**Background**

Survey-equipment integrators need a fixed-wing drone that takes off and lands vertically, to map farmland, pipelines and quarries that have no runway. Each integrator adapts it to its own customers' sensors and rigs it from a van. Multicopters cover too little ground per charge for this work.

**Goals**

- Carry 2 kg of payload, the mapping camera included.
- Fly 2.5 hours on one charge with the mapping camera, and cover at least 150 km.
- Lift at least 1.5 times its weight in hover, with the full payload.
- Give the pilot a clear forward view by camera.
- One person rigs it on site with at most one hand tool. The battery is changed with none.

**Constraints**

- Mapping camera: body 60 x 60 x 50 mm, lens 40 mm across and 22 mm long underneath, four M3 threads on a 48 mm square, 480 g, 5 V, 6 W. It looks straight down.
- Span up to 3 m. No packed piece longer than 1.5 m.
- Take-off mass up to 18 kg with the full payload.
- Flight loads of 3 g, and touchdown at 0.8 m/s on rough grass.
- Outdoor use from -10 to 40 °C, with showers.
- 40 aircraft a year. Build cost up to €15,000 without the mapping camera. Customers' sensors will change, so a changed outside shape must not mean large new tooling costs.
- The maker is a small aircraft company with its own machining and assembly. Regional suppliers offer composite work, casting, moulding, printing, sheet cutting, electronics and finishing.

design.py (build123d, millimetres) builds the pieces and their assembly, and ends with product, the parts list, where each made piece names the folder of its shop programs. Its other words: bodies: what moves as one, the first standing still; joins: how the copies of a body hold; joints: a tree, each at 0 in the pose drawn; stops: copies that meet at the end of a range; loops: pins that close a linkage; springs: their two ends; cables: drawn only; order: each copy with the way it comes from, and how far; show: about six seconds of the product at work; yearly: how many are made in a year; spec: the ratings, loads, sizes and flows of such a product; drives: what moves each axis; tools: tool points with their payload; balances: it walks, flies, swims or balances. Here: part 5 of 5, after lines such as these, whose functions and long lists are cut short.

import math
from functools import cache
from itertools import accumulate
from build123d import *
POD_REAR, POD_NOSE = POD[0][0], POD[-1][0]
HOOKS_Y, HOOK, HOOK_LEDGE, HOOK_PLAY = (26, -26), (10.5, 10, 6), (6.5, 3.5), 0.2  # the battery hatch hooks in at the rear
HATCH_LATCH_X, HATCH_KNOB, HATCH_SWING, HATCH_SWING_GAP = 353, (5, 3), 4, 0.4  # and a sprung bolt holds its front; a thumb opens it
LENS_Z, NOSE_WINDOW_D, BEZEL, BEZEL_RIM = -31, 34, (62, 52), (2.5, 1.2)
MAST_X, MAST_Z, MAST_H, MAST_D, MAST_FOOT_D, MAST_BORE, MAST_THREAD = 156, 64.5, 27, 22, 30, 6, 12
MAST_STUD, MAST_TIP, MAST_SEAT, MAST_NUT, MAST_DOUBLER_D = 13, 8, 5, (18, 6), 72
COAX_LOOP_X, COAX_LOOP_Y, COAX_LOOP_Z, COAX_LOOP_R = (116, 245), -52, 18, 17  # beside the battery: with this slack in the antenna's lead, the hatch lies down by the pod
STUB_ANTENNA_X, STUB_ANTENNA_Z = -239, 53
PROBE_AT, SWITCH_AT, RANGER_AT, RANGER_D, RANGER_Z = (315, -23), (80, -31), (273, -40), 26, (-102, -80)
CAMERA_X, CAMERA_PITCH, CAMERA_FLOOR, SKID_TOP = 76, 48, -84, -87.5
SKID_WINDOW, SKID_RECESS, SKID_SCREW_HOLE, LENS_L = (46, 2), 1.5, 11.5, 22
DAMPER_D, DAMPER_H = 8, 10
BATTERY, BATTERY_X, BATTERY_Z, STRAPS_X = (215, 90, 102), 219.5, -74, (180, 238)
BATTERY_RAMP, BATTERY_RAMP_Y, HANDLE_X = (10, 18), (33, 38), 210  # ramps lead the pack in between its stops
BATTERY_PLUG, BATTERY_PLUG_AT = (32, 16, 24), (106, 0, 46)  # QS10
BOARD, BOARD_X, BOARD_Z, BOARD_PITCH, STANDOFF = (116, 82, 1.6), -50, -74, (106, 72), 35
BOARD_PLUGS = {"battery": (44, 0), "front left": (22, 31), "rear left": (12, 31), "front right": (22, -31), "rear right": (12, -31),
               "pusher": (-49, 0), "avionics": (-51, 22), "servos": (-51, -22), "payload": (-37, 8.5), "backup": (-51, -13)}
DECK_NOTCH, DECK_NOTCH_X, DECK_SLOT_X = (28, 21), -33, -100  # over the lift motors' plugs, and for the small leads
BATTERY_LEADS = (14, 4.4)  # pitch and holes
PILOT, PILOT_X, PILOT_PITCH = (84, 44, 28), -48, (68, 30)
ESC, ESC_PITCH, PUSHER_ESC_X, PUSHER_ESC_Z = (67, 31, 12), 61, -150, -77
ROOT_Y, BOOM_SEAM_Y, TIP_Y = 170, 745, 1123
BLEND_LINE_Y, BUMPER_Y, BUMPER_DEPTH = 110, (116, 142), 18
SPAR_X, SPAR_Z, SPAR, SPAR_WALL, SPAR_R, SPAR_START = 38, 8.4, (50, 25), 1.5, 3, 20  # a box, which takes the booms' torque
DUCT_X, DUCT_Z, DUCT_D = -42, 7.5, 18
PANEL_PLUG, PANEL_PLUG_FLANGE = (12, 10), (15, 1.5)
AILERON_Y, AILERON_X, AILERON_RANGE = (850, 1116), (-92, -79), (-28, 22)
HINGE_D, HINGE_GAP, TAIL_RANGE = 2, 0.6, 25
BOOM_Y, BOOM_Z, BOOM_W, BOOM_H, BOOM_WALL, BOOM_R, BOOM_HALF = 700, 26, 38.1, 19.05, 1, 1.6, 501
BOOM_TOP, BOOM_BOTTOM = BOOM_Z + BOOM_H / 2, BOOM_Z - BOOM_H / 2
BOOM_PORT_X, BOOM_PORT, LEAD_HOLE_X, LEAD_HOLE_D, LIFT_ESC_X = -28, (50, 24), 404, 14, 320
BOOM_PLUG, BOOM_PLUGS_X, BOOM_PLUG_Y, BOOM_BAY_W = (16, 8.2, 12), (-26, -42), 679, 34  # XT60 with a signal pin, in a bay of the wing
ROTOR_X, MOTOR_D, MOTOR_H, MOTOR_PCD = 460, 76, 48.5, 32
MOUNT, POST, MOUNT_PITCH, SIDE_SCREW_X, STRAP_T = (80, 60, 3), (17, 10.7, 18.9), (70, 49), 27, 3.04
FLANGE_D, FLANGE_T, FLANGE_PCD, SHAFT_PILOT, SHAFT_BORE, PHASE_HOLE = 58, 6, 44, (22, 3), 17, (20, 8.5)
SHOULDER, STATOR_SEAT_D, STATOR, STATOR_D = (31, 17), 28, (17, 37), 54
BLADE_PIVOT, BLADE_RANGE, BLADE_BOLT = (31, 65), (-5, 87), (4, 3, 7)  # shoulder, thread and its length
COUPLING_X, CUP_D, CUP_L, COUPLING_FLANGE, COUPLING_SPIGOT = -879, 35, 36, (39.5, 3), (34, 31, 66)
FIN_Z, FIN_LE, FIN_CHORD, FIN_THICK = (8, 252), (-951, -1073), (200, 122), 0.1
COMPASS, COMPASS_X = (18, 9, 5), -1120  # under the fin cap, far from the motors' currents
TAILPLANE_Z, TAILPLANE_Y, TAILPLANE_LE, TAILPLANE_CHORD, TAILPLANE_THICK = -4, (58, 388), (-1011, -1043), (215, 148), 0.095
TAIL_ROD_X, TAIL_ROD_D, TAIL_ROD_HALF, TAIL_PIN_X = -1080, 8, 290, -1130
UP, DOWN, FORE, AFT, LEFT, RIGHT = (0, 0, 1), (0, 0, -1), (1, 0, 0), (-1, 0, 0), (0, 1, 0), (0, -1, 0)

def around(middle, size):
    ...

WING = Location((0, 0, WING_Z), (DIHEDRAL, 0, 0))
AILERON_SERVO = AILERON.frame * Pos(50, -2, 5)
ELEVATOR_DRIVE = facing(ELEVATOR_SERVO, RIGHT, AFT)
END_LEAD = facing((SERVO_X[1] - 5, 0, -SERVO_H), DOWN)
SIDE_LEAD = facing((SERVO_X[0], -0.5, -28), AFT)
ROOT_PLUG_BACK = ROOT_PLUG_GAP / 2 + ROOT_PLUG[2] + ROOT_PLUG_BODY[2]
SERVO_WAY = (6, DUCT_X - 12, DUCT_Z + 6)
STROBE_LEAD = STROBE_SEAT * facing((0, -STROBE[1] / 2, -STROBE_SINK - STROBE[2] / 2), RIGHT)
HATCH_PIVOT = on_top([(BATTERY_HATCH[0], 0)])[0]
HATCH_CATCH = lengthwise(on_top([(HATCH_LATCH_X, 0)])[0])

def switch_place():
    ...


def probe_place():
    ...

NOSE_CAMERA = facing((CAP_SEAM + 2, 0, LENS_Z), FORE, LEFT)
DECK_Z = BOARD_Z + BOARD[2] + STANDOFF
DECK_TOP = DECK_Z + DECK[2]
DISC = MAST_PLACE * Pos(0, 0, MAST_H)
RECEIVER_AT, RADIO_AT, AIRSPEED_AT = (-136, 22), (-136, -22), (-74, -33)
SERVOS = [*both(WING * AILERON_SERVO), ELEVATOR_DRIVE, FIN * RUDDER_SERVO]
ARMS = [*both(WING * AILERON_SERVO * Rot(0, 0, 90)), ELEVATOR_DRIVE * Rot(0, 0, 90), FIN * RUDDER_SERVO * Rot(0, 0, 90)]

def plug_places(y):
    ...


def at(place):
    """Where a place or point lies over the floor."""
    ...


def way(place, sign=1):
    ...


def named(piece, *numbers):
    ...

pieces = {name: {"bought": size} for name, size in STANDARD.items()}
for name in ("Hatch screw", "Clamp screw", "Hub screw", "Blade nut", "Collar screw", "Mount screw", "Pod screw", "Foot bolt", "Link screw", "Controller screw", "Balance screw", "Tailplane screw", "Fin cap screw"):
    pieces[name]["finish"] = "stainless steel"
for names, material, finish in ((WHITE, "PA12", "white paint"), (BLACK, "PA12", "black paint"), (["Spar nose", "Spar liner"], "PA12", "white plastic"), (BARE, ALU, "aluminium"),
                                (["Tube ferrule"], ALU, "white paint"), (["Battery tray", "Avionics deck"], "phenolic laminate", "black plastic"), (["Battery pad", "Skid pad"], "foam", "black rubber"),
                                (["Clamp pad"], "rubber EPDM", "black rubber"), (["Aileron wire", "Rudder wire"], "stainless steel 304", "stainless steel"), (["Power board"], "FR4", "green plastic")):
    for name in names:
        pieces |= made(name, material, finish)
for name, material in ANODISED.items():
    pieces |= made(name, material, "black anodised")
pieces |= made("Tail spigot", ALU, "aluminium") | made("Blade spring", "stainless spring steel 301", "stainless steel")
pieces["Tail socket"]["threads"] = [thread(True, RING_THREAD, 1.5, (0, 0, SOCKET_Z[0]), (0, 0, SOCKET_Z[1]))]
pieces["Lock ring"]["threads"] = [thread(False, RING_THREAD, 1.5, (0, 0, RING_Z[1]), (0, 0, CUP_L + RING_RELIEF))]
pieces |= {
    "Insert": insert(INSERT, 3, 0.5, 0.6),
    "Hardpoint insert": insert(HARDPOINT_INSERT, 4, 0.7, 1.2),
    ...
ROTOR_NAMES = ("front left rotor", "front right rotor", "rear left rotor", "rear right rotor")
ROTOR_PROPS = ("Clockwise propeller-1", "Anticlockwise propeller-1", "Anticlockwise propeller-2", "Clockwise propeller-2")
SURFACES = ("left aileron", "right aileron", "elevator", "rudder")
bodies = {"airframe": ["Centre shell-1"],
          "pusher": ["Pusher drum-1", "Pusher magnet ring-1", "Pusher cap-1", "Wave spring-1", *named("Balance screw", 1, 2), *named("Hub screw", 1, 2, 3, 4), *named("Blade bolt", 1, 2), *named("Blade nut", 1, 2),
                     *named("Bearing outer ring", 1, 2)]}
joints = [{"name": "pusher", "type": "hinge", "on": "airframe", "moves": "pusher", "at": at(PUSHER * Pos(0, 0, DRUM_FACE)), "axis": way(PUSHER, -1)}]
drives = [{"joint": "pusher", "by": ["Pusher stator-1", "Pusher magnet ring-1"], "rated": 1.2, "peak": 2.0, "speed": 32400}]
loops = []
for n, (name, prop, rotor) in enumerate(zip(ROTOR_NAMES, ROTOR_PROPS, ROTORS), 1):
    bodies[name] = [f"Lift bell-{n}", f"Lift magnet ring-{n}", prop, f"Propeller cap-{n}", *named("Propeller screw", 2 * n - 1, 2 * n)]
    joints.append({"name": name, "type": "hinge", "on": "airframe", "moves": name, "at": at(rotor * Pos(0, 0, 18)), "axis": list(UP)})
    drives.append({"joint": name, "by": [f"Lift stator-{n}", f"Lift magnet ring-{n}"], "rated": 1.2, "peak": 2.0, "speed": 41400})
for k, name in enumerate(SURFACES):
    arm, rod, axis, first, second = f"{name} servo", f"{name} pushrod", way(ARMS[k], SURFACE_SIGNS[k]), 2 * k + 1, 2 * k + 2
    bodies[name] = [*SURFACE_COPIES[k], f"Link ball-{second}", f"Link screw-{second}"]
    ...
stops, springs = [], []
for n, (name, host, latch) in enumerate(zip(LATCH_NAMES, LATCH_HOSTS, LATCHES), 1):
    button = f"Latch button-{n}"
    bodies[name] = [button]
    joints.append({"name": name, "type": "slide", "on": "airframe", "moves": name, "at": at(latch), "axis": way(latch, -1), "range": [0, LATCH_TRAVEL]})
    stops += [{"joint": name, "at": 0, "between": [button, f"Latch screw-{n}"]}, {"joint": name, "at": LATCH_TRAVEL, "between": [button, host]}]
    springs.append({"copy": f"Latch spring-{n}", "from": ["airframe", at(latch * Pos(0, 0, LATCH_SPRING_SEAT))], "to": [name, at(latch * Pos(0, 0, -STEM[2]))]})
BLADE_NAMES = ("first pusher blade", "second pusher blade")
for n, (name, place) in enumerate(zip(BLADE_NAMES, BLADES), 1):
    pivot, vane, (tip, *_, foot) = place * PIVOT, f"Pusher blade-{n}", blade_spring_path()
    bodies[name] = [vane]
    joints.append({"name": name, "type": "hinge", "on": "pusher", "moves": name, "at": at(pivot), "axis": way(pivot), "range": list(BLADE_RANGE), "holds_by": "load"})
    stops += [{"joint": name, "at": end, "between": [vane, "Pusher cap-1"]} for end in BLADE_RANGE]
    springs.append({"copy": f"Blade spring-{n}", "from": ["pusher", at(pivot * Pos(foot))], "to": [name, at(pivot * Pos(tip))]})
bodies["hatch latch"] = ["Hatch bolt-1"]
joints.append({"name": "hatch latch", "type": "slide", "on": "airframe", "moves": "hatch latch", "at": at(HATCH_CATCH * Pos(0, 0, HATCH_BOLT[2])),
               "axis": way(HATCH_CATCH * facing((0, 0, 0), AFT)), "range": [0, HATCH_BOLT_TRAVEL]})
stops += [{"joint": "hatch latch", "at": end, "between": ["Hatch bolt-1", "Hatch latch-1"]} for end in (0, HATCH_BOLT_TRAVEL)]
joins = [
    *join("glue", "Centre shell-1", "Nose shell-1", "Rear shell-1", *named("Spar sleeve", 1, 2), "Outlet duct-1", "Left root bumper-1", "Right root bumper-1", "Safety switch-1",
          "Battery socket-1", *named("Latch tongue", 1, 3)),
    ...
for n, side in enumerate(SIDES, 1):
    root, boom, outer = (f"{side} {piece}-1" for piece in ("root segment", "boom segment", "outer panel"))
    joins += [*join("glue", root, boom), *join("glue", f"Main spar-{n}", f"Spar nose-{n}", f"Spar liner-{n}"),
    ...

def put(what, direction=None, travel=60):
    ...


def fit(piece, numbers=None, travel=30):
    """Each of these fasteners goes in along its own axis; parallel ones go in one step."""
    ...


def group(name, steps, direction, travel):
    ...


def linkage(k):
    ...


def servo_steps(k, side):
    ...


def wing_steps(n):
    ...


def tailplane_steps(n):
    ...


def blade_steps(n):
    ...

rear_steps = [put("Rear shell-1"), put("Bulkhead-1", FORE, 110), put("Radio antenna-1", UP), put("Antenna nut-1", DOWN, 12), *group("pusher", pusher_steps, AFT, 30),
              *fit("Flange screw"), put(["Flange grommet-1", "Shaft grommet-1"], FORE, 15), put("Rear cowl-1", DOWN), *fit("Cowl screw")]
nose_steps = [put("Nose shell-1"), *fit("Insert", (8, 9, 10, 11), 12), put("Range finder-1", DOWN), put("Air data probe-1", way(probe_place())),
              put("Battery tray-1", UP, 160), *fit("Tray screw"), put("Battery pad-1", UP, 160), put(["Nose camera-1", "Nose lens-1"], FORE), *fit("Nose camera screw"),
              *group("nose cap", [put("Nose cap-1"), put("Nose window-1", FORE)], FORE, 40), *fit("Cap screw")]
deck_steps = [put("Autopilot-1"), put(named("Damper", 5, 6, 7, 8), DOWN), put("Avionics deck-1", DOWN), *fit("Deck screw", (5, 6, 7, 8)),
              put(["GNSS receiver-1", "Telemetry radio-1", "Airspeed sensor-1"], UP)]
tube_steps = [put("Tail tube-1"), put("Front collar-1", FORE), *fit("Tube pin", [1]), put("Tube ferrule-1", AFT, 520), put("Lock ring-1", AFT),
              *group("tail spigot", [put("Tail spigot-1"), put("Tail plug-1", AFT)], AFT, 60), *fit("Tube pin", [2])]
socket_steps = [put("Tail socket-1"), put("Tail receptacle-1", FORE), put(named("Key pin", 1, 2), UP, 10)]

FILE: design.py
tail_steps = [put("Tail cone-1"), *group("tail socket", socket_steps, FORE, 60),
              *group("rudder", [put("Rudder-1"), put("Horn-3", LEFT), *fit("Hinge bush", (5, 6))], AFT, 80), put("Rudder wire-1", way(ARMS[3]), 260),
              put("Compass-1", UP), put("Fin cap-1", UP), *fit("Fin cap screw"),
              *servo_steps(3, 1), put("Rudder servo cover-1", LEFT), *fit("Cover screw", (5, 6)), *linkage(3),
              *fit("Shaft bush", travel=45), put("Elevator horn-1", DOWN), put("Elevator shaft-1", RIGHT, 180), *fit("Horn set screw"),
              *servo_steps(2, 1), *linkage(2), put("Ventral fin-1", DOWN), *fit("Ventral screw"),
              put("Tailplane rod-1", LEFT, 400), *fit("Tailplane pin"), *tailplane_steps(1), *tailplane_steps(2)]
hatch_steps = [put("Battery hatch-1"), put("Inlet duct-1", UP), put("Mast nut-1", DOWN), put("Mast-1", UP), put("GNSS antenna-1", UP),
               put(["Hatch latch-1", "Hatch bolt-1"], way(HATCH_CATCH, -1), 20), *fit("Hatch latch screw")]
shut_hatch = {"put": ["@battery hatch"], "turn": {"at": at(HATCH_PIVOT), "axis": list(RIGHT), "angle": HATCH_SWING}, "path": [[HOOK_LEDGE[0], 0, 0], [0, 0, 60]]}
# The harness is laid as each shell, wing and boom is built; its steps are left out
order = [
    put("Centre shell-1"), *fit("Insert", range(1, 8), 12), put("Outlet duct-1", UP), put(["Left root bumper-1", "Right root bumper-1"], FORE, 30),
    *(put(f"Spar sleeve-{n}", way(plug_places(0)[n - 1]), 180) for n in (1, 2)), {"put": ["Spar splice-2"], "path": [[-25, 0, 0], [0, 0, -52], [90, 0, 0], [0, 0, 16], [110, 0, 0]]},
    put("Spar splice-1", FORE, 130), *fit("Splice bolt", travel=70), *fit("Splice nut", travel=12),
    *(put(f"Root socket-{n}", way(plug_places(0)[n - 1])) for n in (1, 2)), *fit("Root socket screw"), put("Safety switch-1", way(switch_place())),
    put("Battery socket-1", FORE, 70), put("Pusher controller-1", UP, 160), *fit("Controller screw", (9, 10)),
    {"put": ["Power board-1"], "path": [[0, 0, 10], [-8, 0, 0], [0, 0, 150]]}, *fit("Standoff"), *group("deck", deck_steps, UP, 120), *fit("Deck screw", (1, 2, 3, 4)),
    *group("rear", rear_steps, AFT, 40), *group("nose", nose_steps, FORE, 40),
    {"group": "camera", "steps": [put("Mapping camera-1"), put(named("Damper", 1, 2, 3, 4), DOWN)]}, {"put": ["@camera"], "path": [[0, 0, LENS_L + 1.5], [100, 0, 0], [0, 0, 150]]},
    *group("skid", [put("Belly skid-1"), put("Belly window-1", DOWN), put("Skid pad-1", DOWN)], DOWN, 40), *fit("Skid screw"),
    *group("tail tube", tube_steps, AFT, 60), *fit("Collar screw"), *group("tail", tail_steps, AFT, 50), *fit("Ring set screw"), *wing_steps(1), *wing_steps(2),
    put("Avionics hatch-1", UP), *fit("Hatch screw"), put(list(ROTOR_PROPS), UP), put(named("Propeller cap", 1, 2, 3, 4), UP), *fit("Propeller screw", travel=40), *blade_steps(1), *blade_steps(2),
    put("Battery-1", UP, 160), {"put": named("Battery strap", 1, 2), "in_place": "threaded"}, put("Battery plug-1", FORE, 16),
    {"group": "battery hatch", "steps": hatch_steps}, shut_hatch,
]

RED, DARK, GREY, CORE_D = "red rubber", "black rubber", "grey rubber", 1.2


def cable(d, finish, *stations):
    """Stations are (point, direction), or a point alone where the cable runs on smoothly."""
    points = [Vector(s[0] if isinstance(s[0], (tuple, Vector)) else s) for s in stations]
    through = []
    for k, station in enumerate(stations):
        ends = [(b - a).normalized() for a, b in zip(points[max(k - 1, 0):k + 1], points[max(k, 1):k + 2])]
        heading = Vector(station[1]) if isinstance(station[0], (tuple, Vector)) else sum(ends, Vector())
        through.append(["airframe", at(points[k]), [round(v, 3) for v in heading.normalized()]])
    return {"d": d, "finish": finish, "through": through}


def lead(*stations, signals=1):
    """Plus, minus and signals, side by side along one way."""
    middle, cores, count = cable(CORE_D, GREY, *stations)["through"], [], 2 + signals
    radius = 0.52 * CORE_D / math.sin(math.pi / count)
    for k, finish in enumerate((RED, DARK, *[GREY] * signals)):
        through = []
        for body, point, heading in middle:
            side = Vector(heading).cross(Vector(1, 2, 3)).normalized().rotate(Axis((0, 0, 0), heading), 360 * k / count)
            through.append([body, [round(v, 3) for v in Vector(point) + side * radius], heading])
        cores.append({"d": CORE_D, "finish": finish, "through": through})
    return cores


def on_right(left):
    return left | {"through": [[body, [p[0], -p[1], p[2]], [v[0], -v[1], v[2]]] for body, p, v in left["through"]]}


def in_wing(x, y, z):
    return tuple((WING * Pos(x, y, z)).position)


def in_duct(y, dx=0.0, dz=0.0):
    return in_wing(DUCT_X + dx, y, DUCT_Z + dz), way(plug_places(0)[0])


def on_board(plug, dx=0.0, dy=0.0):
    return BOARD_X + BOARD_PLUGS[plug][0] + dx, BOARD_PLUGS[plug][1] + dy, BOARD_Z + BOARD[2]


def into(place):
    return tuple(place.position), way(place, -1)


PILOT_FRONT, PILOT_REAR, PILOT_Z = PILOT_X + PILOT[0] / 2, PILOT_X - PILOT[0] / 2, DECK_TOP + DAMPER_H + PILOT[2] / 2
ESC_IN, ESC_OUT, ESC_Z = LIFT_ESC_X - ESC[0] / 2, LIFT_ESC_X + ESC[0] / 2, BOOM_BOTTOM + BOOM_WALL + 7
PLUG_X, _, PLUG_Z = BATTERY_PLUG_AT
(COAX_REAR, COAX_FRONT), (COAX_BOTTOM, COAX_TOP) = COAX_LOOP_X, around(COAX_LOOP_Z, 2 * COAX_LOOP_R)
PUSHER_ESC_FRONT, PUSHER_ESC_REAR, PUSHER_ESC_MID = PUSHER_ESC_X + ESC[1] / 2, PUSHER_ESC_X - ESC[1] / 2, PUSHER_ESC_Z + 7

# Rails. Battery 44.4 V, 48 A in hover, 170 A at most (all five motors at their peak, the pack sagged to 40 V): 180 A anti-spark plug (the hard disconnect, under the latched hatch), 8 AWG, power board with shunt.
#   44.4 V to each of four 60 A lift controllers, 12 A in hover, 35 A peak: an XT60 on the board, its own pair of 14 AWG, two 40 A contacts of the root's D-sub, an XT60 at the boom; three phases to its motor.
#   44.4 V to the 60 A pusher controller, 8 A in cruise, 11 A with the full payload, limited to 30 A (XT60, 14 AWG); three phases through the shaft's flange to the stator; it brakes the pusher, and the blades fold.
#   5 V 5 A for the avionics, 1.2 A (2 A fuse ahead of its converter), to the autopilot's first power input; the autopilot feeds GNSS receiver and range finder (serial, both ways),
#   airspeed sensor (I2C), compass (CAN, by the coupling's plug) and safety switch, 0.5 A in all.
# A second outlet of this rail goes to the autopilot's second power input, which takes over if the first fails.
#   7.4 V 5 A from the board (2 A fuse likewise) to the autopilot's servo rail: aileron servos and strobe by root and panel plugs, tail servos by the hollow shaft and the coupling's plug.
#   The safety switch and the radio's stop command make the autopilot cut the throttle signal of all five controllers.
# Bullet plugs in the phase leads, the small plugs on the units and servos, and the slack of the leads that stay put are left out
wing_cables = [
    cable(4, GREY, ((PILOT_X - 8, PILOT[1] / 2, PILOT_Z), LEFT), ((DUCT_X - 8, 40, PILOT_Z + 18), UP), in_duct(68, -2, 5.5), in_duct(BLEND_LINE_Y, 0, 5), in_duct(ROOT_Y - ROOT_PLUG_BACK)),
    cable(3.4, GREY, in_duct(ROOT_Y + ROOT_PLUG_BACK, 0, 2), in_duct(240, 0, 6), in_duct(570, 0, 6), (in_wing(SERVO_WAY[1], 655, SERVO_WAY[2]), way(plug_places(0)[0])),
          (in_wing(SERVO_WAY[1], 682, SERVO_WAY[2]), way(plug_places(0)[0])), in_duct(BOOM_SEAM_Y - PANEL_PLUG[1])),
    *lead(in_duct(BOOM_SEAM_Y + PANEL_PLUG[1]), in_duct(792, 4, -1), into(WING * AILERON_SERVO * END_LEAD)),
]
for end, plug, socket_x in zip((1, -1), ("front left", "rear left"), BOOM_PLUGS_X):
    for d, finish, pin, contact, (dx, dz), lane in ((3.4, RED, 1, 13.7, (5.5, 1.5), 6), (3.4, DARK, -1, 6.9, (3.8, -2.3), 0.5), (1.8, GREY, 0, 1.5, (2, -5.4), 3.3)):
        if pin:
            x, y, z = on_board(plug, 0, 3.6 * pin)
            riser = DUCT_X + end * (9 + 4.5 * pin)
            wing_cables.append(cable(d, finish, ((x, y, z), UP), ((x, y, DECK_Z - 4), UP), ((riser, 55, 2), UP), in_duct(74, riser - DUCT_X, -1),
                                     in_duct(BLEND_LINE_Y, end * dx, dz - 1), in_duct(ROOT_Y - ROOT_PLUG_BACK, end * contact, 0)))
        socket, plug_end = (in_duct(BOOM_PLUG_Y + side * BOOM_PLUG[2], socket_x - DUCT_X, 3.6 * pin) for side in (-1, 1))
        y = BOOM_Y + lane
        wing_cables += [cable(d, finish, in_duct(ROOT_Y + ROOT_PLUG_BACK, end * contact, -2), in_duct(250, end * dx, dz), in_duct(575, end * dx, dz), socket),
                        cable(d, finish, plug_end, ((socket_x, y, BOOM_TOP + 3), DOWN), ((socket_x + end * 14, y, ESC_Z), (end, 0, 0)),
                              *(((end * x, y + 6.5, ESC_Z), (end, 0, 0)) for x in (120, ESC_IN)))]  # beside the foot's rivet nuts
for end in (1, -1):
    for lane in (-3, 0, 3):
        y, base = BOOM_Y + lane, BOOM_TOP + MOUNT[2] + 1.8
        wing_cables.append(cable(2.6, DARK, ((end * ESC_OUT, y, ESC_Z), (end, 0, 0)), ((end * (LEAD_HOLE_X - 18), y, ESC_Z + 1), (end, 0, 0.1)), ((end * LEAD_HOLE_X, y, BOOM_TOP - 0.5), (end, 0, 0.9)),
                                 ((end * (LEAD_HOLE_X + 15), y, base), (end, 0, 0)), ((end * (ROTOR_X - 23), y, base), (end, 0, 0))))

cables = [
    *wing_cables, *map(on_right, wing_cables),
    *map(on_right, lead(in_duct(BOOM_SEAM_Y + PANEL_PLUG[1], 0, -3), in_duct(793, 3, -5), in_wing(-8, 812, 3), (in_wing(6, 860, 8), LEFT), (in_wing(8, 1040, 9), LEFT),
                        in_wing(22, TIP_Y, 8), into(WING * STROBE_LEAD * Pos(0, 0, 16)), into(WING * STROBE_LEAD), signals=0)),
    *(cable(6.5, finish, ((STRAPS_X[0] - 15, 7 * pin, BATTERY_Z + BATTERY[2]), (-0.6, 0, 0.8)), ((PLUG_X + BATTERY_PLUG[2], 7 * pin, PLUG_Z), AFT)) for finish, pin in ((RED, 1), (DARK, -1))),
    *(cable(6.5, finish, ((PLUG_X - BATTERY_PLUG[2], 7 * pin, PLUG_Z), AFT), ((23, 7 * pin, PLUG_Z), AFT), ((1, 7 * pin, PLUG_Z - 22), DOWN), ((1, 7 * pin, DECK_Z), DOWN),
            (on_board("battery", 0, BATTERY_LEADS[0] / 2 * pin), DOWN)) for finish, pin in ((RED, 1), (DARK, -1))),
    *(cable(3.4, finish, (on_board("pusher", 0, 3.6 * pin), UP), ((-111, 5 * pin, -57), AFT), ((PUSHER_ESC_FRONT, 8 * pin, PUSHER_ESC_MID), (-0.8, 0, -0.6))) for finish, pin in ((RED, 1), (DARK, -1))),
    *(cable(2.8, DARK, ((PUSHER_ESC_REAR, 20 + 2.2 * dy, PUSHER_ESC_MID + dz), AFT), (-215, 20 + 2 * dy, -40 + 2 * dz), ((POD_REAR + 22, PHASE_HOLE[0] + dy, dz), AFT),
            ((POD_REAR - STATOR[0] + 6, PHASE_HOLE[0] + dy, dz), AFT)) for dy, dz in ((1.7, 0), (-0.85, 1.5), (-0.85, -1.5))),
    cable(1.8, GREY, ((PILOT_REAR, -4, PILOT_Z - 6), AFT), ((DECK_SLOT_X, -4, DECK_Z), DOWN), (-114, -16, -54), ((PUSHER_ESC_FRONT, -22, PUSHER_ESC_MID), (-0.8, 0, -0.6))),
    *(cable(3.4, GREY, (on_board(plug), UP), ((DECK_SLOT_X - 3, 15 * pin, DECK_Z), UP), ((PILOT_REAR, 15 * pin, PILOT_Z - 4), FORE)) for plug, pin in (("avionics", 1), ("servos", -1))),
    *lead((on_board("backup"), UP), ((DECK_SLOT_X, -9.5, DECK_Z), UP), ((PILOT_REAR, -9.5, PILOT_Z - 8), FORE), signals=0),
    *lead((on_board("payload", -2.5), UP), ((DECK_SLOT_X - 3, 7, DECK_Z), (-0.2, 0, 1)), (-113, 0, DECK_TOP + 21), ((RADIO_AT[0] + 14, RADIO_AT[1] + 10, DECK_TOP + 14), DOWN), signals=0),
    *lead((on_board("payload", 2.5), UP), ((-66, 21, DECK_Z - 6), FORE), ((10, 21, DECK_Z - 6), FORE), ((CAMERA_X - 30, 12, -46), FORE), signals=0),
    *lead(((PILOT_REAR, 18, PILOT_Z + 6), AFT), ((-122, 26, DECK_TOP + 12), DOWN), signals=2),
    cable(2.5, GREY, ((PILOT_REAR, -18, PILOT_Z + 6), AFT), ((-122, -26, DECK_TOP + 14), DOWN)),
    cable(5.5, GREY, ((PILOT_REAR, 0, PILOT_Z + 6), AFT), ((-200, 0, 0), AFT), ((COUPLING_X - CUP_L, 0, 0), AFT)),
    *lead(((COUPLING_X - 74, 2, -2), AFT), ((-990, 7, -14), AFT), into(ELEVATOR_DRIVE * SIDE_LEAD)),
    *lead(((COUPLING_X - 74, 0, 2), AFT), ((-1005, 0, 8), (-1, 0, 0.3)), into(SERVOS[3] * END_LEAD)),
    *lead(((COUPLING_X - 74, -3, 3), AFT), ((-996, -2, 12), (-1, 0, 0.6)), (-1016, 0, 85), ((-1045, 0, 150), (-0.5, 0, 1)), ((COMPASS_X, 0, FIN_Z[1] - 8), UP), ((COMPASS_X, 0, FIN_Z[1]), UP), signals=2),
    cable(3, DARK, (tuple(DISC.position + Vector(0, 0, MAST_TIP + 1)), DOWN), ((MAST_X, 0, MAST_Z - MAST_STUD), DOWN), ((MAST_X, -11, 42), RIGHT),
          ((HANDLE_X, COAX_LOOP_Y, COAX_TOP), FORE), ((COAX_FRONT, COAX_LOOP_Y, COAX_TOP), FORE), ((COAX_FRONT + COAX_LOOP_R, COAX_LOOP_Y, COAX_LOOP_Z), DOWN),
          ((COAX_FRONT, COAX_LOOP_Y, COAX_BOTTOM), AFT), ((HANDLE_X, COAX_LOOP_Y, COAX_BOTTOM), AFT), ((COAX_REAR, COAX_LOOP_Y, COAX_TOP), AFT),
          ((SPAR_X, -30, 42), AFT), (-100, 16, 20), ((-145, 22, DECK_TOP + 12), DOWN)),
    cable(2.5, DARK, ((STUB_ANTENNA_X, 0, STUB_ANTENNA_Z - 14), DOWN), (-215, -14, 0), ((RADIO_AT[0] - 24, RADIO_AT[1], DECK_TOP + 7), FORE)),
    cable(3.4, GREY, (tuple(NOSE_CAMERA.position), AFT), ((346, 24, LENS_Z), (-0.3, 1, 0)), ((322, 52, LENS_Z), AFT), ((60, 52, LENS_Z), AFT), ((-8, 26, -22), AFT), ((-100, 26, -18), AFT),
          ((-134, 2, -6), (-0.4, -0.9, 0)), ((RADIO_AT[0] - 6, RADIO_AT[1] + 6, DECK_TOP + 14), DOWN)),
    *lead(((RANGER_AT[0], RANGER_AT[1] - 9, RANGER_Z[1]), (-0.3, -0.3, 0.9)), (262, -54, -64), ((225, -54, -46), AFT), ((60, -50, -46), AFT), (26, -36, -28), ((PILOT_FRONT, -14, PILOT_Z - 6), AFT), signals=2),
    *lead((tuple((switch_place() * Pos(0, 0, -14)).position), LEFT), ((62, -44, -26), AFT), ((PILOT_FRONT, -19, PILOT_Z + 3), AFT)),
    cable(2.5, GREY, ((CAMERA_X - 30, 0, -36), AFT), ((PILOT_FRONT, 0, PILOT_Z), AFT)),
    *(cable(3, "clear", (tuple((probe_place() * Pos(0, dz, -7)).position), (-0.7, 0.7, 0)), ((290, -52, dz - 22), AFT), ((90, -52, dz - 14), AFT), ((20, -53, dz - 30), AFT), ((-58, -54, dz - 34), AFT),
            ((AIRSPEED_AT[0], AIRSPEED_AT[1] - 7, DECK_TOP + 5 + dz), LEFT)) for dz in (1.6, -1.6)),
    *lead(((AIRSPEED_AT[0], AIRSPEED_AT[1] - 2, DECK_TOP + 9), UP), ((AIRSPEED_AT[0], -PILOT[1] / 2, PILOT_Z - 2), LEFT), signals=2),
]


def rotors(degrees):
    return {name: degrees * hand for name, hand in zip(ROTOR_NAMES, (-1, 1, 1, -1))}


def blades(degrees):
    return dict.fromkeys(BLADE_NAMES, degrees)


def controls(roll, pitch, yaw):
    return dict(zip(SURFACES, (*roll, pitch, yaw)))


product = {
    "name": "Fixed-wing survey drone", "yearly": 40, "balances": True,
    "pieces": pieces, "bodies": bodies, "joins": joins, "joints": joints, "loops": loops, "stops": stops, "springs": springs, "drives": drives, "order": order, "cables": cables,
    "tools": [{"on": "Mapping camera-1", "at": at((CAMERA_X, 0, CAMERA_FLOOR + DAMPER_H + 25)), "payload_kg": 2}],
    "spec": {"grams": 13500, "volts": 44.4, "watts": 360, "run_hours": 2.5, "use": "aircraft, outdoor",
             "loads": [{"on": "Motor mount-1", "newtons": 66, "way": list(UP)}, {"on": "Tail cone-1", "newtons": 47, "way": list(DOWN), "at": at((TAIL_ROD_X, 0, TAILPLANE_Z))}]},
    "show": [{"move": blades(BLADE_RANGE[1]), "seconds": 0.5},
             {"move": rotors(1080), "seconds": 1.2, "steady": True},
             {"move": rotors(1800) | {"pusher": 720} | blades(0) | controls((0, 0), 20, 0), "seconds": 1, "steady": True},
             {"move": {"pusher": 1800} | controls(AILERON_RANGE, -TAIL_RANGE, TAIL_RANGE), "seconds": 1.2, "steady": True},
             {"move": {"pusher": 2880} | controls(AILERON_RANGE[::-1], TAIL_RANGE, -TAIL_RANGE), "seconds": 1.2, "steady": True},
             {"move": rotors(2880) | {"pusher": 3240} | blades(BLADE_RANGE[1]) | controls((0, 0), 0, 0), "seconds": 1.4, "steady": True}],
}
